Hi, the robotics labs we supply keep asking for the same thing: a small drone that walks on four legs and flies only when it must. They study gaits and the change from walking to flying, so each foot has to be placed freely in three directions. They'll take it apart, alter it and break legs. We'd build about 60 a year. Parts and assembly should stay under €3,000 each, with no large bill before the first one ships.

Targets: 1,800 g ready to fly, plus 50 g of payload, and 44 N of lift in total. It runs on 22.2 V packs, because the labs have those chargers. A charge should give 0.35 h of walking at 60 W, or a minute and a half in the air. It must survive a 3 g landing. Ready to fly, it may be 650 mm wide, 500 mm tall and 400 mm long; for carrying, it has to shrink to 450 mm wide without tools. The camera must see from straight ahead to straight down, and it needs a work light for what's ahead and overhead. Labs fit their own flight controllers, so keep the 30.5 mm square M3 pattern. It works mostly indoors, but a shower mustn't leave water standing in it. One button on the body has to cut rotors and legs together.

We're a normal small robot shop: desktop printers, a mill, a lathe and an electronics bench. Within reach are moulders, foundries, sheet-metal and composite shops, powder and resin printing, turning and gear cutting, extrusion and spring stockists, and board assemblers.

## Design

## What the numbers ask for

My mass estimate is 1,940 g of pieces and 130 g of harness, 2,070 g in all. That is over the 1,800 g budget, so I size everything for 2,120 g with payload, a weight of 20.8 N.

- **Trot:** two legs carry it, 10.4 N each.
- **3 g landing:** 62 N on four legs, 15.6 N each.
- **Flight:** 44 N of lift is 2.1 times the weight.
- **Energy:** a 1.3 Ah pack at 22.2 V holds 28.9 Wh.

## Two rotors or four, and where the legs go

| Choice | Taken | Alternative | Why it loses |
|---|---|---|---|
| Lift | Two 6-inch rotors that tilt fore and aft | Four fixed rotors | Two more motors, propellers and controllers weigh 112 g, and need two more folding arms. Dropping two tilt servos saves only 46 g |
| Leg direction | Pairs pointing fore and aft from one cross-spar | Legs pointing sideways | Feet reach about 305 mm from the middle: 610 mm wide against 450 mm for carrying |
| Hip position | Front and rear hips 22 mm apart | Hips at the hull's ends | About 560 mm long against 400 mm |
| Leg drive | Bus servos, 336 g for twelve | Brushless actuators | Even at 100 g each, they weigh 1.2 kg |
| Shells | Sintered nylon | Moulded | 36 shapes at only €3,000 a tool add €1,800 to each of the first 60 machines |

At the same weight, four rotors would hover on about 30% less power. I give that up because on each charge the legs carry the mass for some 20 minutes, or the rotors for a minute or two.

## Torque at each axis

Each leg has yaw, pitch and knee, which gives the foot its three directions. Hip yaw to pitch is 35 mm, the thigh is 92 mm and the shank drops 105 mm. Standing, the ankle is 90 mm out from the pitch axis.

| Axis | Needs | Servo, rated / peak |
|---|---|---|
| Hip pitch, trot | 10.4 N × 90 mm = 0.93 N m | 1 / 2 N m |
| Hip pitch, landing | 15.6 N × 90 mm = 1.4 N m | 1 / 2 N m |
| Knee, shank swung 20° inward | 10.4 N × 29 mm = 0.3 N m | 0.5 / 1 N m |
| Hip yaw, foot skidding at friction 0.6 | 6.2 N × 125 mm = 0.78 N m | 0.5 / 1 N m |
| Rotor tilt, 500°/s in 0.05 s | about 100 g at 40 mm: 0.03 N m | 0.4 / 0.8 N m |

The gait works the feet inward from the standing pose, so the pitch lever only shrinks. Pitch gets the larger servo, since the small one's 0.5 N m would be overloaded at every step. Even so, it has only 7% to spare on an estimated mass, and with the thigh level it needs 1.03 N m: weight must come off, or the servo must grow.

Each leg servo drives one cheek of a fork through a horn with two flats. The other cheek turns on an acetal bush and an aluminium pin, so the servo's bearings are not loaded from one side only. The ankle is a passive 12 mm ball with ±25° of swing, levelled by a coil spring. A pin in a slot keeps the foot pointing ahead.

The hips hang on an aluminium box tube, 15 × 10 × 1 mm. In a landing, each side pushes up with 31 N about 126 mm from the middle. Held at the inner bolts, 50 mm out, the tube sees 2.4 N m. At its 8 mm holes the section modulus is 74 mm³, which gives 32 MPa, or at most 96 MPa at the holes' edges, against a yield strength of 170 MPa.

In flight, two swinging locks under the chin each grip a pin in a front thigh. They swing away by 105° for walking.

## Arms that fold and still carry thrust

A rotor's 22 N acts 115 mm from the fold axis, 2.5 N m. Tilting a spinning rotor at 500°/s adds about 0.5 N m. The pivot's friction holds only 0.8 N m, enough for a folded arm's 0.2 N m but not for flight. A sprung 4 mm pin therefore locks the level arm 19.5 mm below the pivot and carries about 155 N. You pull it to fold the arm up by 75°. A flanged bulkhead joins the shoulders across the hull.

The tilt servo sits in the pod: it is 23 mm deep and the arm's channel only 22 mm. Its pinion walks round a fixed gear, 25 teeth on 25. The thrust line crosses the tilt axis, so the servo moves little but inertia. The gyroscopic 0.5 N m goes into two bearings 46.5 mm apart, about 11 N each.

## Seeing and lighting

The camera tilts from 20° up to 90° down in a bay in the nose. Two LED panels stand behind the shoulders on friction hinges. Upright they shine ahead; laid back by 90° they shine overhead.

## What the main pieces are made of

| Pieces | Material and process | What that asks |
|---|---|---|
| Hull, shells, legs, feet, arms, pods, panels | PA12, sintered, painted | Walls of 0.8 mm or more; bearing and bush seats reamed and masked |
| Hip spar | 6063-T6 box tube, sawn and drilled | Spacers inside, so that bolts don't crush it |
| Main plate, horn plates, lock retainers, motor mounts | 5052-H32, laser cut | Flat shapes |
| Tilt axle, ankle balls, idler pins, lock pins | 7075-T6, turned | Round shapes; flats, windows and cross holes come afterwards |
| Tilt gears | 7075-T6, hobbed, hard anodised | Module 0.8 |
| Idler bushes | Acetal, turned | Pressed into reamed seats |
| Lens plates; lamp lenses | Resin, printed; acrylic, turned | Bonded in |
| Soles | EPDM, laser cut | Flat rings |

Servos, motors, propellers, speed controllers, battery, radios and sensors are bought. The motors stand on spacers on aluminium crosses, so they don't touch the nylon.

## Power, cables and the stop button

The arming switch opens the enable loop of the main switch, which feeds rotors, tilt servos and legs alike. The legs have a 7.4 V, 25 A regulator against 24.1 A with every servo on it stalled. A fuse for each leg keeps one fault from stopping the rest. The flight controller supplies the tilt servos separately. For a lab's own controller without a 7.4 V output, a 7.4 V, 8 A regulator must still be added to the model, fed from the same fused branch.

A hand reaching for the stop button comes near open blades at up to 29,000 rpm, so the rotors need ring guards. Their weight, lift loss and room for folding have to be worked out.

Each leg has one plug, and its cable runs from servo to servo. Arm cables loop over the shoulders with slack for folding.

## Putting it together, taking it apart

Spar, camera and lamps go into the hull first, then the leg pairs and locks. The main plate with its boards follows, then arms, deck and shell. Battery and propellers go in last. A broken leg comes off at its hip fork; a whole pair leaves with one spar bolt and two plugs once its lock is open. The battery slides out behind two thumb screws.

## Check against the brief

| Target | Verdict |
|---|---|
| 1,800 g | Missed: about 2,070 g, 15% over. Smaller feet and shorter light panels save part of the 270 g, but ring guards add to it; will the buyer accept what is left? |
| Feet placed freely in three directions | Missed in part: each leg has three driven axes, but inward yaw stops at 20° and feet can meet. The feet must shrink, at some cost in balance; is the reach then left enough for the labs? |
| 50 g payload, 44 N lift | To be tested with ring guards on; two motors at 22 N each, at 29,000 rpm, leave nothing for the lift these cost. A speed limit nearer the propellers' 31,000 rpm, or larger propellers, must make it up. Both load motors that at 22 N already run near their 1,100 W, so these may have to grow too |
| 0.35 h walking at 60 W | To be tested; needs 21 Wh, and 80% of the pack is 23 Wh |
| 1.5 min flight | To be tested; an estimated 730 W hover gives 1.9 min |
| 3 g landing | To be tested; on four feet, spar and hip servos hold on paper, the nylon forks need drops. Landing on two takes 2.8 N m at each hip against 2 N m, so the hips must give or get larger servos; the load on the closed leg locks has to be worked out |
| 650 × 500 × 400 mm | Met with the light panels upright: 585 × 445 × 350 mm, with 32 mm a side left for ring guards, but only 15 mm between blades and panels. Missed with them laid back: 437 mm long, so they must be 37 mm shorter. That leaves 86 mm, but the left one's eight rows of LEDs take 76 mm and its antenna 20 mm; what gives way has to be worked out |
| 450 mm for carrying, no tools | Met with bare blades: 402 mm over the feet. Ring guards would hit the upright light panels as the arms fold, so the panels must be laid back first; whether the guards then pass is to be tested |
| Camera and light directions | Met: 20° up to 90° down; ahead to overhead |
| 22.2 V, 30.5 mm pattern | Met: a 22.2 V pack, and four M3 screws 30.5 mm apart. If a lab's own flight controller can't supply the tilt servos with 7.4 V, it needs the regulator that isn't in the model yet |
| No standing water | To be tested in a shower: shanks, arms and foot wells have drains. Closed, the wells for mast and screws in the roof would hold 3 mm of rain, and the rimmed pod lids 4 mm; their outlets to the side start at floor level, which leaves 0 mm. The deck's screw wells are 14 mm deep, so silicone plugs close them and stand 2 mm proud |
| One stop button | Met: it opens the one switch that feeds rotors and legs; reaching it safely needs the ring guards |
| €3,000, no large bill first | Not costed: parts and assembly have to be priced. Shells without moulds, stock servos and shared leg pieces serve it, and leave no mould to pay for before the first machine |

Weak spots still open:

- The small discs make flight expensive; the hover must be worked out again with guards.
- The legs have no brakes. After a stop the machine sinks, and the antenna 48 mm below the belly may touch the floor, so it must sit higher.
- The ankle allows only ±2.8° of turn, so planted feet scrub and turning is slow. Skidding takes the yaw servos past their rated 0.5 N m, so the slot must widen or the servos grow.
- Even smaller feet can meet near the ends of their travel, so the controller limits combined poses, if the buyer agrees.

The model that follows has none of these changes yet, and its release waits for all four and for the tests in the table:

1. Enclose the blades.
2. Redraw feet and panels, and weigh again.
3. Get the buyer's answers on weight and reach.
4. Settle hips, ankles, antenna, rotor speed, motors and the tilt servos' regulator as said above.

design.py (build123d, millimetres) builds the pieces and their assembly, and ends with product, the parts list, where each made piece names the folder of its shop programs. Its other words: bodies: what moves as one, the first standing still; joins: how the copies of a body hold; joints: a tree, each at 0 in the pose drawn; stops: copies that meet at the end of a range; couples: gears, screws, belts and cables; springs: their two ends; cables: drawn only; order: each copy with the way it comes from, and how far; show: about six seconds of the product at work; yearly: how many are made in a year; spec: the ratings, loads, sizes and flows of such a product; drives: what moves each axis; tools: tool points with their payload; balances: it walks, flies, swims or balances. Part 1 of 5:

FILE: design.py
"""Crawler drone: a tilt-rotor bicopter on four walking legs. The nose points to -y; left is -x."""

import math

from build123d import *


# ---------------------------------------------------------------- general sizes
WALL, THIN_WALL, SKIN, RIB, SLIP, LEAD_IN, SEAM, SEAM_DEPTH = 1.2, 1, 0.8, 0.8, 0.2, 0.4, 0.8, 0.4
M2_CLEAR, M3_CLEAR, M4_CLEAR = 2.4, 3.4, 4.5
SMALL_CLEAR, SMALL_PILOT, SMALL_HEAD = 2.6, 1.75, 4.8  # for 2.2 mm tapping screws
LARGE_CLEAR, LARGE_PILOT, LARGE_HEAD = 3.4, 2.3, 6.2  # for 2.9 mm tapping screws
PUSH = 0.3  # play across a sintered seat into which something is pushed or bonded
INSERT_D, INSERT_L = 4, 4  # M3 heat-set insert

# ---------------------------------------------------------------- bought drives
SERVO_W, SERVO_NOSE, SERVO_TAIL, SERVO_FACE = 20, 9.5, 24.5, 11.5  # bus servo case 20 x 34 x 23
HIP_LONGER = 6  # the 2 N m servo has a low-profile standard case, 20 x 40 x 23
HORN_D, HORN_FACE, HORN_PCD, IDLER_BOSS_D = 16, 14.5, 12, 10
HORN_FLATS, HORN_KEY, HORN_PILOT = 13, 1, 1.5  # a leg's horn keys into its fork, and a tilt horn's pilot centres the pinion
HORN_HOLE, HORN_PLATE_D, HORN_PLATE_T = 2.2, 16.3, 1  # the plate spreads 4 x 400 N at 11 MPa; the cheek then slips at 1.9 N m
CASE_HOLE_X, CASE_HOLE_NOSE, CASE_HOLE_TAIL = 8, -7.5, 22.5  # M2 on 16 x 30
MICRO_W, MICRO_NOSE, MICRO_TAIL, MICRO_H = 12, 6, 17, 22  # micro servo
MICRO_LUGS, MICRO_LUG_Z, MICRO_LUG_T = (-8.5, 19.5), 4.5, 2  # lug holes 28 apart
MICRO_HORN_FACE, MICRO_HORN_T, MICRO_FLATS, MICRO_PCD = 6.5, 2.5, 8, 11
MOTOR_D, MOTOR_H, MOTOR_BASE, MOTOR_PCD, SHAFT_TOP = 33.5, 21, 3.5, 19, 35  # 2806 outrunner: 4 x M3 on 19, shaft M5

# ---------------------------------------------------------------- legs
HIP_X, HIP_Y, YAW_Y = 120, -16, 11  # middle of a pair of hips; each yaw axis from it
COXA, THIGH, THIGH_SLOPE = 35, 92, 26
SHANK_AHEAD, SHANK_OUT, SHANK_DROP, ANKLE_Z = 7, 19, 105, 16
HIP_Z = ANKLE_Z + SHANK_DROP + THIGH * math.sin(math.radians(THIGH_SLOPE))
KNEE_BEND = round(math.degrees(math.atan2(SHANK_DROP, SHANK_AHEAD))) - THIGH_SLOPE
REAR_TOE_IN = 12
YAW_IN, YAW_OUT, PITCH_UP, PITCH_DOWN, KNEE_FULL, ANKLE_SWING = 20, 90, 30, 110, 135, 25  # ranges; cradle and hull leave no more inward yaw
FORK_OUT, FORK_BOSS, FORK_BOSS_D, FORK_CLEAR = 17, 17.6, 19, 15.5
BUSH_D, BUSH_BORE, BUSH_L, BUSH_GRIP = 8, 6, 2.9, 0.08  # pressing closes the bore by 0.05; pin and servo keep the bush in
PIN_SHANK, PIN_HEAD_D, PIN_HEAD_T, PIN_PLAY, PIN_BORE, PIN_SINK = 3.3, 13, 2.2, 0.12, 3.2, 6.72  # sunk for ISO 10642 M3
PIN_BEVEL = (2, 1.4)
THIGH_HALF, THIGH_H, THIGH_END, THIGH_SLOT = 13.5, 24, 11.5, (35, 70)
CLAMP_X, CLAMP_SEAT, THIGH_PORT = 8, 15, 44
CLAMP_WEB, CLAMP_POCKET = 5.5, [(2.5, 0), (2.5, 14.7), (14, 13.1), (14, 0)]  # beside the clamp screw's insert, on the open side, where the block carries nothing
KNEE_CATCH, KNEE_FLAT = 0.9, 11.5  # rims on the knee's pads, over which its cover snaps, and the fork's front
KNEE_BRIDGE = 4.5  # joins the fork's cheeks under the thigh, and brings the knee's torque from the horn to the tube
KNEE_CHEEK = [(-10.5, 0), (-10.5, -8), (-1, -22), (KNEE_FLAT, -22), (KNEE_FLAT, 0)]  # tapers toward the bridge
LOCK_PIN, LOCK_PIN_D, LOCK_PIN_L, LOCK_PIN_DEEP, LOCK_PIN_HEAD = (63, -6), 4, 20, 8, (7, 1.5)
YOKE_CLIP = (0, 10.7, -24)  # beside the yaw axis, 11 mm from a thigh that is tucked right down
KNEE_COVER, KNEE_FACE = [(-12.5, -7), (-6, -12.5), (13, -12.5), (17, -6), (17, 9), (13, 13), (-7, 13), (-12.5, 7)], 15
SHANK_TOP_D, SHANK_END_D, SHANK_END, SHANK_COLLAR = 18, 16, 15, -34  # the end stands this far above the ball's centre
SHANK_FLOOR, SHANK_BOSS = 5.5, (8, 8.5)  # the tube is hollow down to this floor, round the boss for the ankle's insert
SHANK_DRAIN_D, SHANK_DRAIN_AT = 3, (4.5, SHANK_FLOOR + 1)  # lets rain out at that floor; inboard of the ankle, and above the end
BALL_D, BALL_PLAY, BALL_FLAT, BALL_NECK, BALL_SPIGOT, BALL_KEY = 12, 0.1, 4.5, 6, 4, 4.8  # two flats key the spigot to the shank
BALL_BORE, BALL_POCKET, BALL_SCREW_SEAT, BALL_KEY_FROM = 3.2, 6, 3, SHANK_END - 0.3
ANKLE_PIN_D, ANKLE_PIN_L, ANKLE_PIN_HOLE, ANKLE_SLOT, ANKLE_TURN = 2, 5, 1.98, (8.4, 2.8), 2.8  # a pin in the ball runs in a slot, and keeps the foot pointing ahead
CAP_SIZE, CAP_SCREW_Y, SPRING_SEAT = (19, 27, 6), 10.3, 5
SPRING_D, SPRING_WIRE, SPRING_COILS, SPRING_FREE = 14.5, 1.1, 2.5, 12  # levels the lifted rear foot to 3 degrees
SOLE_T, SOLE_W, SOLE_INSET, FOOT_WALL, FOOT_RIM, HEEL, HEEL_X = 2, 3, 2, 0.8, 6, (33, 55, 11), (-2, 49)
FRONT_FOOT = [(-47, -52), (30, -52), (56, -33), (62, -14), (62, 43), (50, 55), (-40, 55), (-58, 43), (-58, -4), (-66, -14), (-63, -34)]
REAR_FOOT, REAR_WELL = [(-30, -58), (86, -58), (86, 25), (-30, 25)], 16
FOOT_RIB_X, FOOT_RIB_Y, FOOT_RIB_Z, REAR_RIB_Z, REAR_RIDGE = (-17, 17), (-17, 17), -8, -3, (-18, 12)
SPAR_W, SPAR_H, SPAR_WALL, SPAR_END = 15, 10, 1, 85
SPAR_BOLTS, SPAR_BOSS = (50, 80), 7.5
SPAR_HOLE, SPAR_HOLE_PITCH, SPAR_HOLES = 8, 11, 8  # lighten the span inside the hull, which bears under 40 MPa in a landing at 3 g
SPACER_D, SPACER_HOLE = 5, 5.1  # a spacer in the tube carries each bolt's clamp
CRADLE_HALF, CRADLE_WINDOW = 13.4, 5  # a bus plug, 9 x 4.5, goes in through each side window
LEG_PORT, LEG_PORT_SIZE = (-14, 176), (14, 8)  # in the hull's side, over the spar; the plugs pass it

# ---------------------------------------------------------------- leg locks
LOCK_AT, LOCK_AIM, LOCK_REACH, LOCK_D, LOCK_SWING, LOCK_HUB = (52, -100), 17.5, 52.5, 10, 105, 4
LOCK_HUB_D, LOCK_FLANGE_D, LOCK_FLANGE, LOCK_PLAY = 19.4, 26, (2.3, 5.35), 0.15  # the flange runs between belly and retainer, so the servo only turns it
LOCK_RING_D, LOCK_SCREW, RETAINER_T = 31, (-15.5, 7), 1.5
LOCK_JAWS, LOCK_THROAT, LOCK_LIP, LOCK_FLARE = (12, 15), 43.4, 48.5, 1.5  # the lips hook the pin's head; the flare takes a thigh that is 1.8 degrees off

# ---------------------------------------------------------------- hull
BELLY, CHINE, RIM = 150, 186, 213
BELLY_X, HULL_X, NOSE_Y, TAIL_Y = 62, 80, -146, 84
NOSE_X, CORNER_Y, TAIL_CORNER_Y = 58, -115, 62
FLOOR = BELLY + THIN_WALL
HULL_PLAN = [(NOSE_X, NOSE_Y), (HULL_X, CORNER_Y), (HULL_X, TAIL_CORNER_Y), (NOSE_X, TAIL_Y)]
BULKHEAD_Y, PLATE_Z, PLATE_T = (2, 3), 196, 1
BULKHEAD_FLANGE = (-3, 8)  # along the free edge, which the rotors' lift squeezes
PLATE_X, PLATE_Y, PLATE_POSTS = 48, (-94, 69), [(43, -62), (43, 1), (43, 64)]
PLATE_WINDOWS = [((-33, 33), (-90, -37)), ((-44, 44), (-31, -5)), ((20, 44), (5, 11)), ((-44, -20), (5, 17)), ((-38, 12), (56, 65)), ((-22, -3), (34, 52)), ((-44, -37), (-82, -68)), ((37, 44), (-82, -68)),
                 ((-44, -37), (-56, -42)), ((37, 44), (-56, -42))]
DECK_SCREWS, DECK_RIB_Y, DECK_RIB_H = [(74.5, 9), (65, 70)], 6.5, 13
BATTERY_SIZE, BATTERY_AT, BATTERY_PLAY = (36, 76, 38), (0, 41, 171.4), 0.8
FOAM_SIZE, FOAM_Z = (26, 12, 5), 161  # 7 mm foam, as squeezed between door and battery
RIBBON_SIZE, RIBBON_OUT = (12, 50, 0.3), 14  # bonded to the battery, it stands out through the door's notch
DOOR_SCREW, DOOR_T, DOOR_PORT_Z, SOCKET_Z, SOCKET_SCREW_X = (25, 172), 1.5, 172, 204, 14
SOCKET_DEPTH, POLE_X, MAIN_FUSE, BRANCH_FUSE = 14, 3.5, (6.8, 12.5, 10), (6.1, 2.7, 2.7)
NICHE_Z, NICHE_SIZE, SWITCH_AT, BUZZER_AT = 200, (31, 20, 11), -7, 8
CHIN_SENSOR, CHIN_RING, CHIN_PORT, STEM_D = (64, 137), (-139, -126), (57, -119.5), 10
PADDLE_SCREWS, PADDLE_PORT, PADDLE_AT = [(-29, 46), (-29, 74)], (-29, 60), (-61, 44, 106)
PADDLE_FOOT = 3.5
BELLY_VENTS, VENT_SIZE = [-90, -81, -72, -63, -54, -45, -36], (20, 5)  # three columns, a rib between each two
BATTERY_VENTS, BATTERY_VENT_SIZE, TAIL_VENTS = [12, 21, 30, 39, 48, 57, 66, 75], (17, 6), [192, 200]  # the air leaves past the battery

# ---------------------------------------------------------------- shell and deck
SHELL_BACK, SPINE_END, ROOF_Z, SPINE_Z, SPINE_X, DECK_Z = -29, 51, 268, 263, 38, 229
BRIM = [(61, -163), (93, -120), (89, SHELL_BACK)]
BRIM_Z, DOME_Z = 220, 229
DOME = [(59, -149), (86, -111), (83, SHELL_BACK)]
CHEEK_FOOT, CHEEK_TOP, CORNER_TOP, SIDE_TOP = (39, -149, DOME_Z), (44, -119, 249), (44, -104, 251), (54, SHELL_BACK, 254)
HOOD_LINE = [(-161, 226), (-161, 230), (-135, 251), (-36, ROOF_Z)]
HOOD_X, HOOD_NOSE_X, HOOD_FLAT_X = 43, 38, 31
BRIM_SCREW_Z, BRIM_SCREWS, ROOF_SCREW = 216.5, (0.2, 0.85), (31, 42)
ROOF_PANEL, ROOF_PANEL_T = [(22, -103), (26, -42)], 1
WINDOW_Y, WINDOW_Z, WINDOW_SIZE, PANE_SIZE, PANE_T = -137, 242.5, (35, 14), (21, 9), 1
MAST_Y, MAST_FOOT, MAST_H, MAST_D, MAST_TIP, MAST_SCREW_X = 20, 265, 43, 26, 406, 9.6
GUTTERS = [(21, MAST_Y, 6), (*ROOF_SCREW, 3)]  # start (x, y) and width: they lead rain from the mast's well and the roof's screws to the side
BOX_X, BOX_Y, BOX_Z = (40, 66), (4, 28), 256
ARM_PORT, SIDE_PORT, BOX_PORT = (58, -16), (29, 219.5), (53, 246)
GROMMET_HOLE, GROMMET_BORE, GROMMET_LIP = (18, 7.5), (15, 5), (21.5, 11)
LIP_T, TIE_W = 1.2, 2.5
TIE_DEPTH = SKIN + LIP_T + TIE_W

# ---------------------------------------------------------------- nose
CAMERA_AT, CAMERA_SIZE, CAMERA_FRONT, CAMERA_BACK, CAMERA_MID = (0, -133, 164), (56, 46), -24, 14, 1
LENS_Z, LENS_RIM_D, LENS_RIM_Y, HOOD_D, HOOD_DEPTH = -4, 42, -30, 37, 12
BAY_X, BAY_R, CAMERA_UP, CAMERA_DOWN, CAMERA_POCKET = 29, 31.5, 20, 90, 25.8
CAMERA_BOARD_Y, CAMERA_HOLES, CAMERA_SCREWS = 3, 22, [(22.5, 18.5), (-22.5, -16.5)]
LAMP_X, LAMP_Z, LAMP_W, LAMP_DEPTH, LAMP_H = 47.5, 165, 19, 10, (-8, 45)
LAMP_LEDS, LAMP_PEG, LAMP_PLUG, LAMP_BOARD_GAP, LAMP_BOARD = (17, 35.5), (5, 41), 26, 4, (15, -5.5, 43)
LAMP_LENS_D, LAMP_LENS_H, LAMP_RIM, LAMP_SPIGOT_D = 14, 6, 1, 10
LAMP_DOME = (LAMP_LENS_D**2 / 4 + (LAMP_LENS_H - LAMP_RIM) ** 2) / (2 * (LAMP_LENS_H - LAMP_RIM))

# ---------------------------------------------------------------- arms and rotors
SHOULDER, ARM_HALF, EAR_R, TONGUE_HALF, ARM_ROOT = (101, -10, 222), 13, 14.5, 7, 13.5
LEFT_ARM_RAISED = 10
ARM_FOLD, FRICTION_T, PIVOT_HOLE = 75, 0.5, 4.1
SHOULDER_SPRING_T, SHOULDER_SPRING_H = 0.4, 0.45  # 210 N, set once: 0.8 N m keeps a folded arm up against its own 0.2 N m
LATCH_R, LATCH_PIN, LATCH_HOLE, LATCH_STROKE, KEEL_R, KEEL_T = 19.5, 4, 4.1, 5, 5.5, 5
LATCH_THREAD, LATCH_INSERT, LATCH_NOSE = 6, (7, 8), KEEL_T / 2 + PUSH  # M6 index plunger in a heat-set insert
ARM_END, AXLE_Z, POD_X, ARM_SIDE, ARM_BLOCK = 85, 8, 115, 2, (52, 28)
EAR_RELIEF_END = 9  # the reliefs for the shoulder's ears end square, 1.5 thick, and not in a knife edge
ARM_PROFILE = [(4, -ARM_ROOT), (16, -ARM_ROOT), (ARM_END, AXLE_Z - ARM_ROOT), (ARM_END, AXLE_Z + ARM_ROOT), (17, 15), (11, ARM_ROOT), (4, ARM_ROOT)]
ARM_SHELF = [(EAR_R + 2, -3.3), (ARM_END - 1.5, 2)]  # under the cables, a shelf and a side wall close the channel into a tube that resists twist
ARM_DRAIN = ((18, 20), (-11.7, -8))  # in that wall, at the tube's low end
ARM_SCREWS, COVER_SCREW, SPIGOT_SCREW_X, STROBE_AT, ARM_RECESS = [(42, 2.5), (63, 4.5)], (52.5, 2), 80, (73, 5), 1
ARM_INLET, LOOP_PORT, SHOULDER_CAP_D, SHOULDER_CAP_T, SHOULDER_CAP_BEVEL = 27, 70, 21, 2, (3, 1)
SINK_X, SINK_Z, SINK_SIZE, FIN_SIZE, FINS, FIN_PITCH = 68.4, 25.3, (30, 23.6, 1.2), (1, 3.5), 5, 4.5  # in the rotor's wash it sheds 0.25 W/K: 16 K in a hover
CONTROLLER_H = 4  # the speed controller, its transistors against the heat sink
BEARING_BORE, AXLE_SEAT = 10, 12
AXLE_D, AXLE_BORE, AXLE_SPIGOT, FLANGE_D, FLANGE_T, FLANGE_HOLES = BEARING_BORE - 0.02, 6.8, (AXLE_SEAT - 0.04, 8), 26, 2, 9.8
AXLE_THREAD, AXLE_TAPPED, AXLE_DRILLED = 4, 9, 11.5  # M4 in the outer end
AXLE_END, AXLE_BORE_END, AXLE_WINDOW, SPOT_DEPTH = 56.3, 40, (27, 41, 6), 1  # the end play of 0.3 is taken up as the outer bearing is bonded
BEARING_D, BEARING_W, BEARING_X = 15, 4, (-24.5, 22)  # 6700
POD_D, POD_R, POD_TOP, POD_BOTTOM, POD_NOSE, TILT = 52, 18, 15, -31, -27.5, 30
MODULE, TEETH, BACKLASH, GEAR_X, GEAR_W, GEAR_HUB = 0.8, 25, 0.04, -14.5, 4, (16, 6)  # 0.46 degrees of play at the pod
GEAR_BORE, GEAR_LEAD_IN, FLANGE_HOLE, AXLE_SHOULDER = BEARING_BORE, 0.8, 3.2, POD_X + BEARING_X[0] - ARM_END
SET_SCREW_AT = POD_X - ARM_END + GEAR_X + GEAR_W + GEAR_HUB[1] / 2  # from the axle's flange
PINION_PIN, PINION_BORE, PINION_SEAT, PINION_BOSS_X = (4, 12), 4.02, 3.95, -16.5  # the pinion runs on a pin whose seat is reamed with the bearings'
TILT_SERVO = (4, -8, -math.sqrt((MODULE * TEETH) ** 2 - 8**2))
TILT_SCREWS, TILT_SCREW_SEAT = [(1, CASE_HOLE_TAIL), (-1, CASE_HOLE_TAIL), (-1, CASE_HOLE_NOSE)], 19.5
POD_COVER, POD_COVER_SCREWS, POD_PORT = (18, -28, 13), [(0, -23), (13.5, 7), (-13.5, 7)], (0, -20)
LID_T, LID_RIM, GUARD_H, MOUNT_T, MOUNT_ARM, MOUNT_HUB, MOTOR_SPACER = 1, 5, 13.6, 2, 10, 27, 9
POST_PCD, MOUNT_POST_D, MOUNT_BORE = 43, 7.5, 11.5  # four inserts in the pod carry the motor's aluminium mount
PEDESTAL = LID_T + MOUNT_T + MOTOR_SPACER
PROP_HUB, PROP_PLANE, PROP_AIM = 6, 12, (-27, -60)
BLADE = [(7, 22, 6, 2.4), (18, 28, 20, 2), (38, 33, 25, 1.6), (62, 32, 16, 1.3), (76, 14, 13.5, 1)]  # radius, chord, pitch angle, thickness: one stock blade for both rotors

# ---------------------------------------------------------------- light panels
HINGE, PANEL_FOLD, FORK_SIZE, FORK_Z, FORK_FOOT, FORK_SCREW_Y = (111, 62, 274), 90, 36, (-16, 17), (-46, -12), 10.5
HINGE_SEAT, HINGE_WASHER_T, HINGE_SPRING_H = 11.5, 0.8, 0.45  # 210 N: the hinge holds 0.5 N m against 0.13 N m at 3 g
POST_W, POST_D, POST_TOP, POST_SCREW_Z, POST_PORT_Z = 17, 18, 62, 55.5, 26
POST_HOOD = [(6, 27), (6, 40), (16, 39), (23, 33), (24, 27)]  # over the rear bundle's port
PANEL_W, PANEL_Z, PANEL_FRONT, PANEL_SPLIT, PANEL_BACK = 36, (48, 171), -20, -10.5, 22
LED_PITCH, LED_TOP, LED_BOTTOM, LED_ROWS = 9.5, 162, 57, {"left": (4, 4), "right": (4, 2)}
PANEL_SCREWS, PANEL_BOARD_Y, PANEL_BOARD, PANEL_PLUGS = (95, 124), -13.2, (30, 114), (LED_TOP - 2.5 * LED_PITCH, LED_BOTTOM + 2.5 * LED_PITCH)
PANEL_MID, PANEL_WALL, PANEL_PORT_X, PANEL_SADDLE, POST_WALL = sum(PANEL_Z) / 2, 0.8, 6.5, (9, 2), 1.4

# ---------------------------------------------------------------- boards
BOARD_T, THIN_BOARD_T, STANDOFF_D, STANDOFF_H = 1.6, 0.8, 4.2, 8
LEG_BOARD, LEG_BOARD_T, LEG_BOARD_Y, LEG_BOARD_HOLES = (84, 62), 1.2, -62, (37.5, 26.5)
LEG_PLUGS = {"supply": (-33, -8), "left front": (-26, 24), "left rear": (-12, 24), "link": (0, 24), "right rear": (12, 24), "right front": (26, 24),
             "left lock": (-35, 12), "right lock": (35, 12), "camera": (35, -2), "left lamps": (-25, -25), "motion": (-13.5, -25), "buzzer": (0, -25), "sonar": (13.5, -25), "right lamps": (25, -25)}
STACK_Y, STACK_PITCH, STACK_BOARD, DAMPER_H = 14, 30.5, 38, 9  # 30.5 mm flight stack
REGULATOR_AT, VIDEO_AT, RECEIVER_AT, MAIN_SWITCH_AT = (35, 33.5), (-35, 34), (25, 61), (10.5, 44)
ARM_SOCKET, ARM_SOCKET_SIZE = (10.5, -30), (17, 15.5, 8.4)  # an XT60 socket for each arm, on the power board ahead of the stack
BRANCHES = {"left panel": (-1, 2.5), "right panel": (1, 2.5), "regulator": (1, -1.5), "flight controller": (-1, -1.5)}  # side and place of each fused output of the power board


# ================================================================ features
X, Y, Z = Vector(1, 0, 0), Vector(0, 1, 0), Vector(0, 0, 1)
ADD, CUT, KEEP = Mode.ADD, Mode.SUBTRACT, Mode.INTERSECT
ON_FACE = (Align.CENTER, Align.CENTER, Align.MIN)
SIDES, FAR, POINT = (-1, 1), 500, 0.3  # a drill's point is 0.3 of its diameter long


def both(x, y, z):
    """A point and its mirror image."""
    return [(-x, y, z), (x, y, z)]


def span(a, b=None):
    """Limits in rising order; one number gives plus and minus."""
    return (-a, a) if b is None else (min(a, b), max(a, b))


def whole(half):
    """A symmetric outline from its right half."""
    return [*half, *[(-u, v) for u, v in reversed(half)]]


def polar(r, degrees):
    return r * math.cos(math.radians(degrees)), r * math.sin(math.radians(degrees))


def circle_of(d, z, count=4, start=45):
    return [(*polar(d / 2, start + k * 360 / count), z) for k in range(count)]


def outline(points, r=0, grow=0):
    """A polygon, grown or shrunk, with rounded corners."""
    turn = sum(a[0] * b[1] - a[1] * b[0] for a, b in zip(points, [*points[1:], points[0]]))
    with BuildSketch() as sketch:
        Polygon(*(points if turn > 0 else points[::-1]), align=None)
        if grow:
            offset(amount=grow, kind=Kind.INTERSECTION)
        if r:
            fillet(sketch.vertices(), r)
    return sketch.sketch


def rectangle(us, vs, r=0):
    return outline([(us[0], vs[0]), (us[1], vs[0]), (us[1], vs[1]), (us[0], vs[1])], r)


def pad(sketch, plane, limits, mode=ADD):
    """Extrudes a sketch between two distances from a plane; on Plane.XZ they are values of y."""
    a, b = (-limits[1], -limits[0]) if plane == Plane.XZ else limits
    extrude(plane.offset(a) * sketch, amount=b - a, dir=plane.z_dir, mode=mode)


def block(xs, ys, zs, r=0, mode=ADD):
    pad(rectangle(xs, ys, r), Plane.XY, zs, mode)


def bosses(points, way, d, length, mode=ADD):
    with Locations(*[Plane(p, z_dir=way) for p in points]):
        Cylinder(d / 2, length, align=ON_FACE, mode=mode)


def holes(points, way, d, depth):
    bosses(points, way, d, depth, CUT)


def countersinks(points, way, d, head, depth):
    holes(points, way, d, depth)
    with Locations(*[Plane(p, z_dir=way) for p in points]):
        Cone(head / 2, d / 2, (head - d) / 2, align=ON_FACE, mode=CUT)


def slots(points, way, along, size, depth, mode=CUT):
    with BuildSketch(*[Plane(p, x_dir=along, z_dir=way) for p in points]) as sketch:
        SlotOverall(*size)
    extrude(sketch.sketch, amount=depth, dir=way, mode=mode)


def hexagons(points, way, flats, depth, mode=CUT):
    with BuildSketch(*[Plane(p, z_dir=way) for p in points]) as sketch:
        RegularPolygon(flats / 2, 6, major_radius=False)
    extrude(sketch.sketch, amount=depth, dir=way, mode=mode)


def turned(profile, plane=Plane.XY, mode=ADD):
    """Revolves points (radius, height) about the plane's normal."""
    section = Plane(plane.origin, x_dir=plane.x_dir, z_dir=-plane.y_dir)
    revolve(section * outline(profile), Axis(plane.origin, plane.z_dir), mode=mode)


def lofted(sections, mode=ADD, ruled=True):
    """Lofts through (plane, sketch) pairs."""
    loft([(plane * sketch).face() for plane, sketch in sections], ruled=ruled, mode=mode)


def disc(d, at=(0, 0)):
    with BuildSketch() as sketch:
        with Locations(at):
            Circle(d / 2)
    return sketch.sketch


def ring(outer, inner):
    with BuildSketch() as sketch:
        add(outer)
        add(inner, mode=CUT)
    return sketch.sketch


def facet(a, b, c, inside=(0, -60, 222)):
    """The plane through three points, facing away from the inside."""
    a, b, c = Vector(a), Vector(b), Vector(c)
    normal = (b - a).cross(c - a).normalized()
    return Plane(a, x_dir=(b - a).normalized(), z_dir=normal if normal.dot(a - Vector(inside)) > 0 else -normal)


def upright(a, b):
    return facet((*a, 0), (*b, 0), (*a, 1))


def across(a, b):
    """The facet through two points (y, z) that runs straight across the body."""
    return facet((0, *a), (1, *a), (0, *b))


def mirrored(plane):
    flip = lambda v: Vector(-v.X, v.Y, v.Z)
    return Plane(flip(plane.origin), x_dir=flip(plane.x_dir), z_dir=flip(plane.z_dir))


def faceted(facets, ys, zs, inset=0):
    """The symmetric body under the facets of its right half; with inset, the room inside it."""
    with BuildPart() as body:
        block(span(FAR), ys, zs)
        for plane in facets:
            for face in [plane, mirrored(plane)] if abs(plane.z_dir.X) > 1e-6 else [plane]:
                split(bisect_by=face.offset(-inset), keep=Keep.BOTTOM)
    return body.part


def on(plane, x, y):
    """The point of a facet above x, y."""
    n, o = plane.z_dir, plane.origin
    return Vector(x, y, o.Z - (n.X * (x - o.X) + n.Y * (y - o.Y)) / n.Z)


def seam(plane, points, width=SEAM, depth=SEAM_DEPTH):
    """A panel line along points (x, y) of a facet, with a rib behind it."""
    ends = [on(plane, *p) for p in points]
    for a, b in zip(ends, ends[1:]):
        with Locations(Plane((a + b) / 2, x_dir=b - a, z_dir=plane.z_dir)):
            if depth < SKIN:
                with Locations((0, 0, -SKIN)):
                    Box((b - a).length, width + 1.2, 2 * depth)
            Box((b - a).length + width / 2, width, 2 * depth, mode=CUT)


def spots(plane, points):
    return [plane.from_local_coords(p) for p in points]


def fork_bosses(joint):
    """Round pads outside both cheeks of a fork; the joint's normal points to the horn."""
    for s in SIDES:
        bosses(spots(joint, [(0, 0, s * (HORN_FACE + SLIP))]), joint.z_dir * s, FORK_BOSS_D, FORK_BOSS - HORN_FACE - SLIP)


def fork_holes(joint):
    """In one cheek the horn's keyed seat, open toward the joint's x, and its four screws; in the other the bush's seat."""
    way, floor, half, mouth = joint.z_dir, HORN_FACE + HORN_KEY, (HORN_FLATS + SLIP) / 2, HORN_D / 2
    pad(horn_key(HORN_FLATS, SLIP), joint, (HORN_FACE - 1, floor), CUT)
    pad(outline([(0, -half), (mouth - 2, -half), (mouth + 6, -half - 1.5), (mouth + 6, half + 1.5), (mouth - 2, half), (0, half)]), joint, (HORN_FACE - 1, floor), CUT)
    lead_in = [(mouth, floor), (mouth + 6, floor + 3 * LEAD_IN), (mouth + 6, -HORN_FACE - SLIP - 3 * LEAD_IN), (mouth, -HORN_FACE - SLIP)]
    pad(outline(lead_in), Plane(joint.origin, x_dir=joint.x_dir, z_dir=-joint.y_dir), span(half - 0.5), CUT)
    holes(spots(joint, circle_of(HORN_PCD, HORN_FACE)), way, M2_CLEAR, 4)
    holes(spots(joint, [(0, 0, FORK_OUT)]), way, HORN_PLATE_D + PUSH, 2)
    turned([(0, -HORN_FACE + 1), (BUSH_D / 2, -HORN_FACE + 1), (BUSH_D / 2, -FORK_BOSS + LEAD_IN), (BUSH_D / 2 + LEAD_IN, -FORK_BOSS), (0, -FORK_BOSS)], joint, CUT)


def horn_key(flats, play=0):
    """The outline of a servo's horn, flats along x."""
    with BuildSketch() as sketch:
        Circle((HORN_D + play) / 2)
        Rectangle(HORN_D + 1, flats + play, mode=KEEP)
    return sketch.sketch


def lock_seat():
    """The ring round a leg lock's flange, with the lug for its retainer's screws."""
    with BuildSketch() as sketch:
        Circle(LOCK_RING_D / 2)
        add(rectangle((LOCK_SCREW[0] - 3.3, 0), span(LOCK_SCREW[1] + 3.3), 3))
    return sketch.sketch


def gear_outline():
    """Involute teeth of 20 degrees, the first on +x."""
    pitch_r, pressure = MODULE * TEETH / 2, math.radians(20)
    base_r, root_r, tip_r = pitch_r * math.cos(pressure), pitch_r - 1.25 * MODULE, pitch_r + MODULE
    involute = lambda r: math.tan(a := math.acos(min(base_r / r, 1))) - a
    half = lambda r: math.degrees((math.pi * MODULE / 2 - BACKLASH) / (2 * pitch_r) + involute(pitch_r) - involute(r))
    step = 360 / TEETH
    with BuildSketch() as sketch:
        with BuildLine():
            for k in range(TEETH):
                flank = lambda s, at=k * step: [polar(r, at + s * half(r)) for r in (root_r, pitch_r, tip_r)]
                ThreePointArc(*flank(-1))
                Line(flank(-1)[2], flank(1)[2])
                ThreePointArc(*flank(1)[::-1])
                Line(flank(1)[0], flank(-1, (k + 1) * step)[0])
        make_face()
    return sketch.sketch


# ================================================================ planes that several pieces share
HULL_FACETS = [upright(a, b) for a, b in zip(whole(HULL_PLAN)[-1:] + HULL_PLAN, whole(HULL_PLAN)[:5])]
BRIM_FACETS = [upright(a, b) for a, b in zip([(0, BRIM[0][1]), *BRIM], BRIM)]
BRIM_SLOPES = [facet((*a, BRIM_Z), (*b, BRIM_Z), (*c, DOME_Z)) for a, b, c in zip([(0, BRIM[0][1]), *BRIM], BRIM, DOME)]
CHEEK = facet(CHEEK_FOOT, (*DOME[0], DOME_Z), CHEEK_TOP)
CORNER = facet((*DOME[0], DOME_Z), (*DOME[1], DOME_Z), CHEEK_TOP)
UPPER_SIDE = facet((*DOME[1], DOME_Z), CORNER_TOP, SIDE_TOP)
LOWER_SIDE = facet((*DOME[1], DOME_Z), (*DOME[2], DOME_Z), SIDE_TOP)
BROW, ROOF = across(*HOOD_LINE[1:3]), across(*HOOD_LINE[2:4])
ROOF_PLANE = Plane(on(ROOF, 0, (ROOF_PANEL[0][1] + ROOF_PANEL[1][1]) / 2), x_dir=X, z_dir=ROOF.z_dir)
WINDOW = Plane((0, WINDOW_Y, WINDOW_Z), x_dir=X, z_dir=-Y)
NICHE = Plane(((NOSE_X + HULL_X) / 2, (NOSE_Y + CORNER_Y) / 2, NICHE_Z), x_dir=HULL_FACETS[1].z_dir.cross(-Z), z_dir=HULL_FACETS[1].z_dir)
LEFT_NICHE = Plane(mirrored(NICHE).origin, x_dir=-mirrored(NICHE).x_dir, z_dir=mirrored(NICHE).z_dir)
BRIM_SEATS = [Plane(Vector(*BRIM[0], BRIM_SCREW_Z) + (Vector(BRIM[1]) - Vector(BRIM[0])) * k, x_dir=BRIM_FACETS[1].x_dir, z_dir=BRIM_FACETS[1].z_dir) for k in BRIM_SCREWS]
BRIM_SEATS += [mirrored(seat) for seat in BRIM_SEATS]
CAMERA_SERVO = Plane((CAMERA_POCKET + MICRO_HORN_FACE, *CAMERA_AT[1:]), x_dir=Z, z_dir=-X)
CAMERA_IDLER = Plane((HORN_FACE + SLIP - BAY_X, *CAMERA_AT[1:]), x_dir=Z, z_dir=X)
LOCK_HUBS = [Plane((s * LOCK_AT[0], LOCK_AT[1], FLOOR - MICRO_HORN_FACE), x_dir=(*polar(1, 90 - s * (90 + LOCK_AIM)), 0), z_dir=Z) for s in SIDES]
LOCK_SERVOS = [Plane((s * LOCK_AT[0], LOCK_AT[1], FLOOR), x_dir=-X, z_dir=-Z) for s in SIDES]
MICRO_SEATS = [(0, y, -MICRO_LUG_Z) for y in MICRO_LUGS]
MICRO_SCREWS = [(x, y, z - MICRO_LUG_T) for x, y, z in MICRO_SEATS]
YAW_JOINT = Plane((0, 0, 0), x_dir=-X, z_dir=Z)
PITCH_JOINT = Plane((COXA, 0, 0), x_dir=X, z_dir=Y)
KNEE_JOINT = Plane((0, 0, 0), x_dir=-X, z_dir=Y)
THIGH_SERVOS = [Plane((0, 0, 0), x_dir=Z, z_dir=Y), Plane((THIGH, 0, 0), x_dir=-Z, z_dir=Y)]
YAW_SERVOS = [Plane((0, s * YAW_Y, 0), x_dir=Y, z_dir=Z) for s in SIDES]
POD_SERVO = Plane(TILT_SERVO, x_dir=Z, z_dir=-X)
SPAR_HOLE_X = [(k - (SPAR_HOLES - 1) / 2) * SPAR_HOLE_PITCH for k in range(SPAR_HOLES)]
STACK_HOLES = [(sx * STACK_PITCH / 2, sy * STACK_PITCH / 2) for sx in SIDES for sy in SIDES]
LEG_HOLES = [(sx * LEG_BOARD_HOLES[0], sy * LEG_BOARD_HOLES[1]) for sx in SIDES for sy in SIDES]
STANDOFFS = [(x, y + STACK_Y) for x, y in STACK_HOLES] + [(x, y + LEG_BOARD_Y) for x, y in LEG_HOLES]
DAMPERS = [(sx * CAMERA_HOLES / 2, sz * CAMERA_HOLES / 2 + LENS_Z) for sx in SIDES for sz in SIDES]
MOUNT_POSTS, MOTOR_HOLES = circle_of(POST_PCD, 0, start=0), circle_of(MOTOR_PCD, 0, start=0)
LOCK_SCREWS = [(LOCK_SCREW[0], s * LOCK_SCREW[1], LOCK_FLANGE[0] - LOCK_PLAY) for s in SIDES]


def tail_holes(z, longer=0):
    return [(s * CASE_HOLE_X, CASE_HOLE_TAIL + longer, z) for s in SIDES]


def led_rows(side):
    """Heights of the upper and of the lower cluster's rows."""
    upper, lower = LED_ROWS[side]
    return [LED_TOP - k * LED_PITCH for k in range(upper)], [LED_BOTTOM + k * LED_PITCH for k in range(lower)]

# ================================================================ body
def make_hull():
    facets = [*HULL_FACETS, facet((BELLY_X, 0, BELLY), (BELLY_X, 1, BELLY), (HULL_X, 0, CHINE)), across((0, BELLY), (1, BELLY))]
    skin = faceted(facets, span(FAR), (0, RIM))
    sx, sy, sz = SHOULDER
    cy, cz = CAMERA_AT[1:]
    battery_x, battery_top = BATTERY_SIZE[0] / 2 + BATTERY_PLAY, BATTERY_AT[2] + BATTERY_SIZE[2] / 2 + BATTERY_PLAY
    spar_y, spar_z = span(HIP_Y - SPAR_W / 2, HIP_Y + SPAR_W / 2), span(HIP_Z - SPAR_H / 2, HIP_Z + SPAR_H / 2)
    bulkhead = whole([(HULL_X, BELLY), (HULL_X, RIM), (PLATE_X + 16, RIM), (PLATE_X + 2, PLATE_Z)])
    with BuildPart() as inside:  # frames, posts and boxes
        pad(outline(bulkhead), Plane.XZ, BULKHEAD_Y)
        edge = ring(outline(bulkhead), outline(bulkhead, grow=-THIN_WALL))
        for s in SIDES:
            pad(edge & rectangle(span(s * PLATE_POSTS[1][0], s * HULL_X), (PLATE_Z - WALL, RIM)), Plane.XZ, BULKHEAD_FLANGE)
        holes(both(29, 0, 173), Y, 21, 5)
        holes(both(58, 0, 181), Y, 20, 5)
        holes([(0, 0, 173)], Y, 30, 5)
        block(span(battery_x + WALL), (BULKHEAD_Y[1], 12), (battery_top, battery_top + WALL))
        block(span(battery_x + WALL), (TAIL_Y - 10, TAIL_Y), (battery_top, battery_top + WALL))
        for s in SIDES:
            block(span(s * battery_x, s * (battery_x + THIN_WALL)), (BULKHEAD_Y[1], TAIL_Y), (BELLY, BELLY + 9))
            block(span(s * 10, s * (10 + WALL)), (BULKHEAD_Y[1], TAIL_Y), (BELLY, BATTERY_AT[2] - BATTERY_SIZE[2] / 2))
            for xs in ((SPAR_BOLTS[0] - 5, SPAR_BOLTS[0] + 5), (BELLY_X, HULL_X)):
                block(span(s * xs[0], s * xs[1]), (spar_y[0] - 2, spar_y[1] + 2), (BELLY, HIP_Z + SPAR_BOSS), 2)
            pad(outline([(s * 58, HIP_Z + 6), (s * HULL_X, HIP_Z + 6), (s * HULL_X, RIM), (s * 74, RIM)]), Plane.XZ, (sy - ARM_HALF, sy - ARM_HALF + WALL))
            lock_x = LOCK_AT[0] - MICRO_W / 2 - 0.5
            pad(outline([(s * BAY_X, BELLY), (s * BAY_X, BELLY + 18), (s * lock_x, BELLY + 4), (s * lock_x, BELLY)]), Plane.XZ, (cy + BAY_R - 0.5, cy + BAY_R + THIN_WALL))
        bosses([p for hub in LOCK_HUBS for p in spots(hub, LOCK_SCREWS)], Z, 5, 7)
        bosses([p for x, y in PLATE_POSTS for p in both(x, y, BELLY)], Z, 5.5, PLATE_Z - BELLY)
        for x, y in DECK_SCREWS:
            bosses(both(x, y, RIM), -Z, 8.2, 9.5)
            for s in SIDES:
                block(span(s * x, s * HULL_X), (y - 3, y + 3), (RIM - 9.5, RIM))
        bosses(both(DOOR_SCREW[0], TAIL_Y, DOOR_SCREW[1]), -Y, 8, 8)
        bosses(both(SOCKET_SCREW_X, TAIL_Y, SOCKET_Z), -Y, 5, 6)
        bosses([(*p, BELLY) for p in PADDLE_SCREWS], Z, 6.5, 9)
        for x, y in PADDLE_SCREWS:
            pad(outline([(x - 16, BELLY), (x - 2, BELLY + 9), (-battery_x - 0.5, BELLY + 9), (-battery_x - 0.5, BELLY)]), Plane.XZ, (y - WALL / 2, y + WALL / 2))
        for x in span(VENT_SIZE[0] / 2 + 2):
            block((x - RIB / 2, x + RIB / 2), (cy + BAY_R, spar_y[0] - 2), (BELLY, BELLY + 5))
        bosses(both(LAMP_X, NOSE_Y, LAMP_Z), Y, 6, 2.2)
        block(span(BAY_X + THIN_WALL), (NOSE_Y, cy + BAY_R + SKIN), (BELLY, cz + BAY_R + SKIN))
        bosses([(-BAY_X, cy, cz)], -X, 14, BUSH_L)
        for servo in (CAMERA_SERVO, *LOCK_SERVOS):
            bosses(spots(servo, MICRO_SEATS), servo.z_dir, 4.6, 7)
        for niche in (NICHE, LEFT_NICHE):
            pad(rectangle(span(NICHE_SIZE[0] / 2 + THIN_WALL), span(NICHE_SIZE[1] / 2 + THIN_WALL), 3), niche, (-NICHE_SIZE[2] - THIN_WALL, 0))
        add(skin, mode=KEEP)
    with BuildPart() as shoulder:
        pad(outline([(HULL_X - 2, CHINE - 2), (sx + 2, CHINE + 8), (sx + 11, sz - ARM_ROOT), (sx, sz - ARM_ROOT), (sx - 13, sz + 5), (HULL_X + 0.3, sz + 1), (HULL_X + 0.3, RIM), (HULL_X - 2, RIM)]), Plane.XZ, (sy - ARM_HALF, sy + ARM_HALF))
        bosses([(sx, sy - ARM_HALF, sz)], Y, 2 * EAR_R, 2 * ARM_HALF)
        stop = Plane(SHOULDER, x_dir=X, z_dir=-Y).rotated((0, -ARM_FOLD, 0))
        pad(outline([(0, ARM_ROOT), (9, ARM_ROOT), (8, ARM_ROOT + 3), (-2, ARM_ROOT + 6), (-6, ARM_ROOT)]), stop, span(TONGUE_HALF + FRICTION_T + 1))
        gap = span(sy - TONGUE_HALF - FRICTION_T, sy + TONGUE_HALF + FRICTION_T)
        pad(disc(2 * ARM_ROOT, (sx, sz)), Plane.XZ, gap, CUT)
        pad(rectangle((sx, FAR), (sz - ARM_ROOT, FAR)), Plane.XZ, gap, CUT)
        pad(rectangle((0, 40), span(ARM_ROOT)), stop, span(TONGUE_HALF + FRICTION_T), CUT)
        holes([(sx, sy - FAR / 2, sz)], Y, PIVOT_HOLE, FAR)
        for face in (sy + ARM_HALF, gap[0]):  # pockets in the back of each ear
            holes([(sx + u, face, sz + v) for u, v, _ in circle_of(19, 0, 6, 0)], -Y, 7, 4.2)
    with BuildPart() as hull:
        add(skin)
        for hub in LOCK_HUBS:
            pad(lock_seat(), hub, (LOCK_FLANGE[0] - LOCK_PLAY, 30))
        add(faceted(facets, span(FAR), (0, FAR), THIN_WALL), mode=CUT)
        add(inside.part)
        add(shoulder.part)
        add(mirror(shoulder.part, Plane.YZ, mode=Mode.PRIVATE))
        for s in SIDES:
            room = [(70, CHINE + 1), (HULL_X + 1, CHINE + 1), (sx + 1, CHINE + 9.5), (sx + 7, sz - 16), (sx - 13, sz - 16), (sx - 15, sz - 5), (sx - 15, sz + 1), (HULL_X + 1.6, sz - 1), (HULL_X + 1.6, sz - 11.5), (70, sz - 11.5)]
            pad(outline(handed(room, s)), Plane.XZ, (sy - ARM_HALF + 1.5, sy + ARM_HALF - 1.5), CUT)
            # the arm's latch: a boss for the plunger, and a slot for the keel
            latch = (s * sx, sy + ARM_HALF, sz - LATCH_R)
            bosses([latch], -Y, LATCH_INSERT[0] + 4.6, ARM_HALF - LATCH_NOSE)
            pad(outline(handed([(sx, sz - LATCH_R), (sx + 6.5, sz - LATCH_R), (sx + 8, sz - 15), (sx, sz - 15)], s)), Plane.XZ, (sy + LATCH_NOSE, sy + ARM_HALF))
            block(span(s * (sx - KEEL_R - PUSH), s * FAR), (sy - LATCH_NOSE, sy + LATCH_NOSE), (sz - LATCH_R - KEEL_R - 0.5, sz - ARM_ROOT + 3), mode=CUT)
            holes([latch], -Y, *LATCH_INSERT)
            holes([latch], -Y, LATCH_THREAD + SLIP, ARM_HALF)
            slots([(s * (HULL_X + 1), *LEG_PORT)], X * -s, Y, LEG_PORT_SIZE, 12)
        # ledge under the shell's brim, with lugs for its screws
        pad(ring(outline(whole(BRIM), grow=-0.3), outline(whole([*HULL_PLAN[:2], (HULL_X, 0)]), grow=-THIN_WALL)), Plane.XY, (RIM - THIN_WALL, RIM))
        for seat in BRIM_SEATS:
            with Locations(seat * Pos(0, 0, -SKIN - 3)):
                Box(6, 5.2, 6)
            with Locations(Plane((*tuple(seat.offset(-SKIN - 3).origin)[:2], RIM), x_dir=seat.x_dir)):
                Box(6, 6, 2 * THIN_WALL)
            holes([seat.origin], -seat.z_dir, SMALL_PILOT, 9)
        slots([(x, BRIM[0][1] + 7, RIM) for x in (-26, 0, 26)], -Z, X, (23, 8), 2)  # air inlets
        slots([p for y in (-100, -74, -48) for p in both(HULL_X + 5, y, RIM)], -Z, Y, (23, 6), 2)
        # nose: brow, air slots, camera bay
        pad(outline(whole([(BAY_X - 6, cz + BAY_R + 4), (BAY_X + 8, cz + BAY_R - 3), (BAY_X + 8, cz + BAY_R - 7.5), (BAY_X - 7, cz + BAY_R - 0.5)])), Plane.XZ, (NOSE_Y - 5, NOSE_Y + 1))
        bosses(both(17, NOSE_Y + 1, cz + BAY_R + 3), Z, 11, RIM - 1 - cz - BAY_R - 3)
        holes(both(17, NOSE_Y + 1, cz + BAY_R + 4), Z, 9, RIM)
        slots([(x, NOSE_Y - 1, 205.5) for x in (-30, -6, 0, 6, 30)], Y, Z, (9, 2.5), 4)
        block(span(BAY_X), (NOSE_Y, cy + BAY_R), (0, cz + BAY_R), mode=CUT)
        holes([(BAY_X - 1, cy, cz)], X, HORN_D + 1, 3)
        turned([(0, -HORN_FACE + 1), (BUSH_D / 2, -HORN_FACE + 1), (BUSH_D / 2, -FORK_BOSS + LEAD_IN), (BUSH_D / 2 + LEAD_IN, -FORK_BOSS), (0, -FORK_BOSS)], CAMERA_IDLER, CUT)
        holes([(-50, cy, cz)], -X, BUSH_D + 0.5, 30)  # for reamer and driver
        holes([(50, cy + y, cz) for y in MICRO_LUGS], X, 5, 30)  # for the driver
        slots([(0, cy + BAY_R - 1, cz + 22)], Y, X, (12, 6), 4)
        slots([(0, cy + BAY_R - 1, cz + z) for z in (-4, 5, 13)], Y, X, (46, 6), 4)  # air inlets behind the camera
        for servo in (CAMERA_SERVO, *LOCK_SERVOS):
            holes(spots(servo, MICRO_SEATS), servo.z_dir, SMALL_PILOT, 5.2)
        holes(both(*LOCK_AT, BELLY - 1), Z, 11.6, 3)
        for s, servo in zip(SIDES, LOCK_SERVOS):
            slots([(*tuple(servo.origin)[:2], BELLY - 1)], Z, (*polar(1, -s * LOCK_AIM), 0), (HORN_D + 3, MICRO_FLATS + 0.8), 7)
        for hub in LOCK_HUBS:
            holes([hub.origin], Z, LOCK_FLANGE_D + PUSH, BELLY - hub.origin.Z)
            holes(spots(hub, LOCK_SCREWS), Z, SMALL_PILOT, 6)
        # seats of the lamp carriers
        bosses(both(LAMP_X, NOSE_Y, LAMP_Z), -Y, 7, LAMP_BOARD_GAP)
        holes(both(LAMP_X, NOSE_Y - LAMP_BOARD_GAP, LAMP_Z), Y, LARGE_PILOT, 7)
        for s in SIDES:
            block((s * LAMP_X - 4.5, s * LAMP_X + 4.5), (NOSE_Y - 1, NOSE_Y + 3), (LAMP_Z + LAMP_PLUG - 4.5, LAMP_Z + LAMP_PLUG + 4.5), mode=CUT)
            block((s * LAMP_X - LAMP_W / 2 + WALL + SLIP, s * LAMP_X + LAMP_W / 2 - WALL - SLIP), (NOSE_Y - LAMP_BOARD_GAP, NOSE_Y), (LAMP_Z + LAMP_PEG[1] - 1, LAMP_Z + LAMP_PEG[1] + 1))
        # corner niches with their frames
        for niche in (NICHE, LEFT_NICHE):
            pad(rectangle(span(NICHE_SIZE[0] / 2 + 2), (-NICHE_SIZE[1] / 2 - 3, RIM - 1 - NICHE_Z), 1), niche, (-1, 2.5))
            pad(rectangle(span(NICHE_SIZE[0] / 2), span(NICHE_SIZE[1] / 2), 2), niche, (-NICHE_SIZE[2], 3), CUT)
            pad(rectangle(span(NICHE_SIZE[0] / 2 + 2), (-30, -27), 1), niche, (-3, 1.5))
        holes(spots(LEFT_NICHE, [(SWITCH_AT, 0, 0)]), -LEFT_NICHE.z_dir, 9, 14)
        holes(spots(LEFT_NICHE, [(BUZZER_AT, 0, 0)]), -LEFT_NICHE.z_dir, 4, 14)
        # chin: sensor rings and the left bumper, as plain brackets
        for s in SIDES:
            pad(outline([(s * 57, BELLY + 1), (s * 61, BELLY + 1), (s * 67, CHIN_SENSOR[1] + 5), (s * 60, CHIN_SENSOR[1] + 3)]), Plane.XZ, CHIN_RING)
        bosses(both(CHIN_SENSOR[0], CHIN_RING[0], CHIN_SENSOR[1]), Y, 14, CHIN_RING[1] - CHIN_RING[0])
        holes(both(CHIN_SENSOR[0], CHIN_RING[0], CHIN_SENSOR[1]), Y, STEM_D + PUSH, CHIN_RING[1] - CHIN_RING[0])
        holes([*both(*CHIN_PORT, BELLY - 1), (*PADDLE_PORT, BELLY - 1)], Z, 5, 4)
        block((-54, -42), (-153, -140), (133, BELLY + 3), 2)
        block((-52, -44), (-151, -142), (132, BELLY - 4), 1, CUT)
        # seats of spar, plate, deck, door and paddle
        block(span(FAR), (spar_y[0] - PUSH / 2, spar_y[1] + PUSH / 2), (spar_z[0] - PUSH / 2, spar_z[1] + PUSH / 2), mode=CUT)
        holes(both(SPAR_BOLTS[0], HIP_Y, BELLY), Z, M3_CLEAR, 30)
        holes(both(SPAR_BOLTS[0], HIP_Y, BELLY), Z, 6.2, HIP_Z - SPAR_BOSS - BELLY)
        holes([p for x, y in PLATE_POSTS for p in both(x, y, PLATE_Z)], -Z, SMALL_PILOT, 6.5)
        holes([p for x, y in PLATE_POSTS for p in both(x, y, BELLY)], Z, 3.5, PLATE_Z - BELLY - 7.5)
        holes([p for x, y in DECK_SCREWS for p in both(x, y, RIM)], -Z, LARGE_PILOT, 8.3)
        block(span(battery_x), (TAIL_Y - WALL - 0.1, FAR), (BATTERY_AT[2] - BATTERY_SIZE[2] / 2, battery_top), mode=CUT)
        holes(both(DOOR_SCREW[0], TAIL_Y, DOOR_SCREW[1]), -Y, INSERT_D, 6.5)
        block(span(11), (TAIL_Y - 3, FAR), (SOCKET_Z - 5.5, SOCKET_Z + 5.5), mode=CUT)
        holes(both(SOCKET_SCREW_X, TAIL_Y, SOCKET_Z), -Y, SMALL_PILOT, 7)
        holes([(*p, BELLY) for p in PADDLE_SCREWS], Z, LARGE_PILOT, 8)
        slots([(k * (VENT_SIZE[0] + 4), y, BELLY) for y in BELLY_VENTS for k in (-1, 0, 1)], Z, X, VENT_SIZE, THIN_WALL)
        slots([(0, y, BELLY) for y in BATTERY_VENTS], Z, X, BATTERY_VENT_SIZE, THIN_WALL)
        slots([p for y in BATTERY_VENTS[:3] for x in (30, 50) for p in both(x, y, BELLY)] + [(x, y, BELLY) for y in BATTERY_VENTS[3:6] for x in (30, 50)], Z, X, BATTERY_VENT_SIZE, THIN_WALL)
        slots([p for z in TAIL_VENTS for p in both(44, TAIL_Y, z)], -Y, X, BATTERY_VENT_SIZE, THIN_WALL)
    return hull.part


def make_shell():
    nose, crest = HOOD_LINE[0], HOOD_LINE[2]
    brim = [*BRIM_FACETS, *BRIM_SLOPES, across((0, DOME_Z), (1, DOME_Z))]
    dome = [CHEEK, CORNER, UPPER_SIDE, LOWER_SIDE, *BRIM_SLOPES[1:], ROOF.offset(-2)]
    hood = [across(nose, HOOD_LINE[1]), BROW, ROOF, across((0, ROOF_Z), (1, ROOF_Z)), upright((HOOD_NOSE_X, nose[0]), (HOOD_X, crest[0] + 15)), upright((HOOD_X, 0), (HOOD_X, 1)),
            facet(on(ROOF, HOOD_FLAT_X, -100), on(ROOF, HOOD_FLAT_X, -50), on(ROOF, HOOD_X, -50) - Z * 3), facet((HOOD_FLAT_X + 4, 0, ROOF_Z), (HOOD_FLAT_X + 4, 1, ROOF_Z), (HOOD_X, 0, ROOF_Z - 2.5)),
            upright((HOOD_X, SPINE_END - 8), (HOOD_X - 8, SPINE_END))]
    front, room = (-FAR, SHELL_BACK), (-FAR, SHELL_BACK - SKIN)
    with BuildPart() as shell:
        add(faceted(brim, front, (RIM, FAR)))
        add(faceted(dome, front, (DOME_Z - 1, FAR)))
        add(faceted(hood, front, (nose[1], FAR)))
        add(faceted(hood, (SHELL_BACK, SPINE_END), (SPINE_Z, FAR)))
        add(faceted(brim, room, (RIM - 1, FAR), SKIN), mode=CUT)
        add(faceted([*dome, *BRIM_SLOPES[:1]], room, (DOME_Z - 3, FAR), SKIN), mode=CUT)
        add(faceted(hood, room, (nose[1] + SKIN, FAR), SKIN), mode=CUT)
        add(faceted([*hood, upright((SPINE_X, 0), (SPINE_X, 1))], (SHELL_BACK - 5, SPINE_END - 2 - SKIN), (RIM - 1, FAR), SKIN), mode=CUT)
        block(span(HULL_X - 6), (SHELL_BACK - 5, SHELL_BACK), (RIM - 1, DECK_Z - 3), mode=CUT)
        # front window in its niche
        niche = lambda grow: outline(whole([(WINDOW_SIZE[0] / 2 + 0.5 + grow, WINDOW_Y + grow), (28 + grow, nose[0] + 2)]))
        sill = WINDOW_Z - WINDOW_SIZE[1] / 2 - SLIP
        with BuildPart(mode=Mode.PRIVATE) as lining:
            pad(niche(THIN_WALL), Plane.XY, (sill - THIN_WALL, FAR))
            add(faceted(hood, front, (nose[1], FAR)), mode=KEEP)
        add(lining.part)
        pad(niche(0), Plane.XY, (sill, FAR), CUT)
        pad(rectangle(span(PANE_SIZE[0] / 2 - 1), span(PANE_SIZE[1] / 2 - 1), 1), WINDOW, (-3, 1), CUT)
        # seat of the roof panel
        pad(roof_outline(2), ROOF_PLANE, (-ROOF_PANEL_T - THIN_WALL, -0.5))
        pad(roof_outline(SLIP), ROOF_PLANE, (-ROOF_PANEL_T, 1), CUT)
        pad(roof_outline(-3), ROOF_PLANE, (-4, 1), CUT)
        # mast well and rear screws
        block(span(23), (MAST_Y - 25, MAST_Y + 22), (MAST_FOOT - THIN_WALL, ROOF_Z))
        block(span(21.5), (MAST_Y - 23.5, MAST_Y + 20.5), (MAST_FOOT, FAR), 3, CUT)
        for s in SIDES:  # beds for the gutters, under the roof's skin
            for x, y, w in GUTTERS:
                bed = [(x + 1, MAST_FOOT - THIN_WALL), (SPINE_X, MAST_FOOT - THIN_WALL), (SPINE_X, ROOF_Z - 1.35), (HOOD_FLAT_X + 4, ROOF_Z - SKIN / 2), (x + 1, ROOF_Z - SKIN / 2)]
                pad(outline(handed(bed, s)), Plane.XZ, (y - w / 2 - THIN_WALL, y + w / 2 + THIN_WALL))
        holes([(0, MAST_Y, SPINE_Z)], Z, 10, 5)
        holes(both(MAST_SCREW_X, MAST_Y, SPINE_Z), Z, SMALL_CLEAR, 5)
        bosses(both(*ROOF_SCREW, SPINE_Z), Z, 8, ROOF_Z - SPINE_Z - 0.5)
        holes(both(*ROOF_SCREW, SPINE_Z), Z, SMALL_CLEAR, 6)
        holes(both(*ROOF_SCREW, SPINE_Z + 2), Z, SMALL_HEAD, 6)
        for s in SIDES:
            for x, y, w in GUTTERS:
                block(span(s * x, s * FAR), (y - w / 2, y + w / 2), (MAST_FOOT, FAR), mode=CUT)
        for seat in BRIM_SEATS:
            holes([seat.origin], -seat.z_dir, SMALL_CLEAR, SKIN + 0.1)
        # louvres and panel lines
        for s, flip in zip(SIDES, (mirrored, lambda plane: plane)):
            for k in range(8):
                y = CHEEK_FOOT[1] + 3.4 + 2.5 * k
                seam(flip(CHEEK), [(s * (HOOD_X + 0.5), y), (s * (DOME[0][0] - 4.2 - 1.25 * k), y)], 1.2, SKIN + 0.3)
            seam(flip(CHEEK), handed([(HOOD_X, -148), (57.3, -148), (44, -121.5)], s))
            seam(flip(CORNER), handed([(59.5, -145.5), (83.3, -112.2), (47, -119.2)], s))
            seam(flip(UPPER_SIDE), [(s * 46, -97), (s * 79, -106)])
            seam(flip(UPPER_SIDE), [(s * 46, -92), (s * 46, -34)])
            seam(flip(LOWER_SIDE), [(s * 81, -98), (s * 79, -34)])
            seam(ROOF, [(0, -108), (s * 26, -108), (s * 29.5, -103), (s * 30, -39)])
        block(span(HOOD_NOSE_X + 1), (BRIM[0][1] + SKIN / 2, BRIM[0][1] + WALL + SEAM_DEPTH), (RIM, BRIM_Z))
        block(span(HOOD_NOSE_X), (BRIM[0][1] - 1, BRIM[0][1] + SEAM_DEPTH), (BRIM_Z - 2, BRIM_Z - 2 + SEAM), mode=CUT)
        for s in SIDES:
            block(span(s * (HOOD_NOSE_X - SEAM), s * HOOD_NOSE_X), (BRIM[0][1] - 1, BRIM[0][1] + SEAM_DEPTH), (RIM, BRIM_Z - 2), mode=CUT)
        pad(outline(whole([(4, RIM - 3), (6, RIM + 2)]), 0.8), Plane.XZ, (BRIM[0][1] - 1, BRIM[0][1]))  # thumb tab
    return shell.part


def roof_outline(grow=0):
    return outline([tuple(ROOF_PLANE.to_local_coords(on(ROOF, *p)))[:2] for p in whole(ROOF_PANEL)], 2, grow)


def make_roof_panel():
    with BuildPart() as panel:
        pad(roof_outline(), Plane.XY, (0, ROOF_PANEL_T))
    return panel.part


def make_window_bezel():
    with BuildPart() as bezel:
        pad(rectangle(span(WINDOW_SIZE[0] / 2), span(WINDOW_SIZE[1] / 2), 1), Plane.XY, (0, 3))
        chamfer(bezel.edges().group_by(Axis.Z)[-1], 0.6)
        pad(rectangle(span(PANE_SIZE[0] / 2 + SLIP), span(PANE_SIZE[1] / 2 + SLIP), 1), Plane.XY, (1, 3), CUT)
        pad(rectangle(span(PANE_SIZE[0] / 2 - 1), span(PANE_SIZE[1] / 2 - 1), 1), Plane.XY, (0, 3), CUT)
    return bezel.part
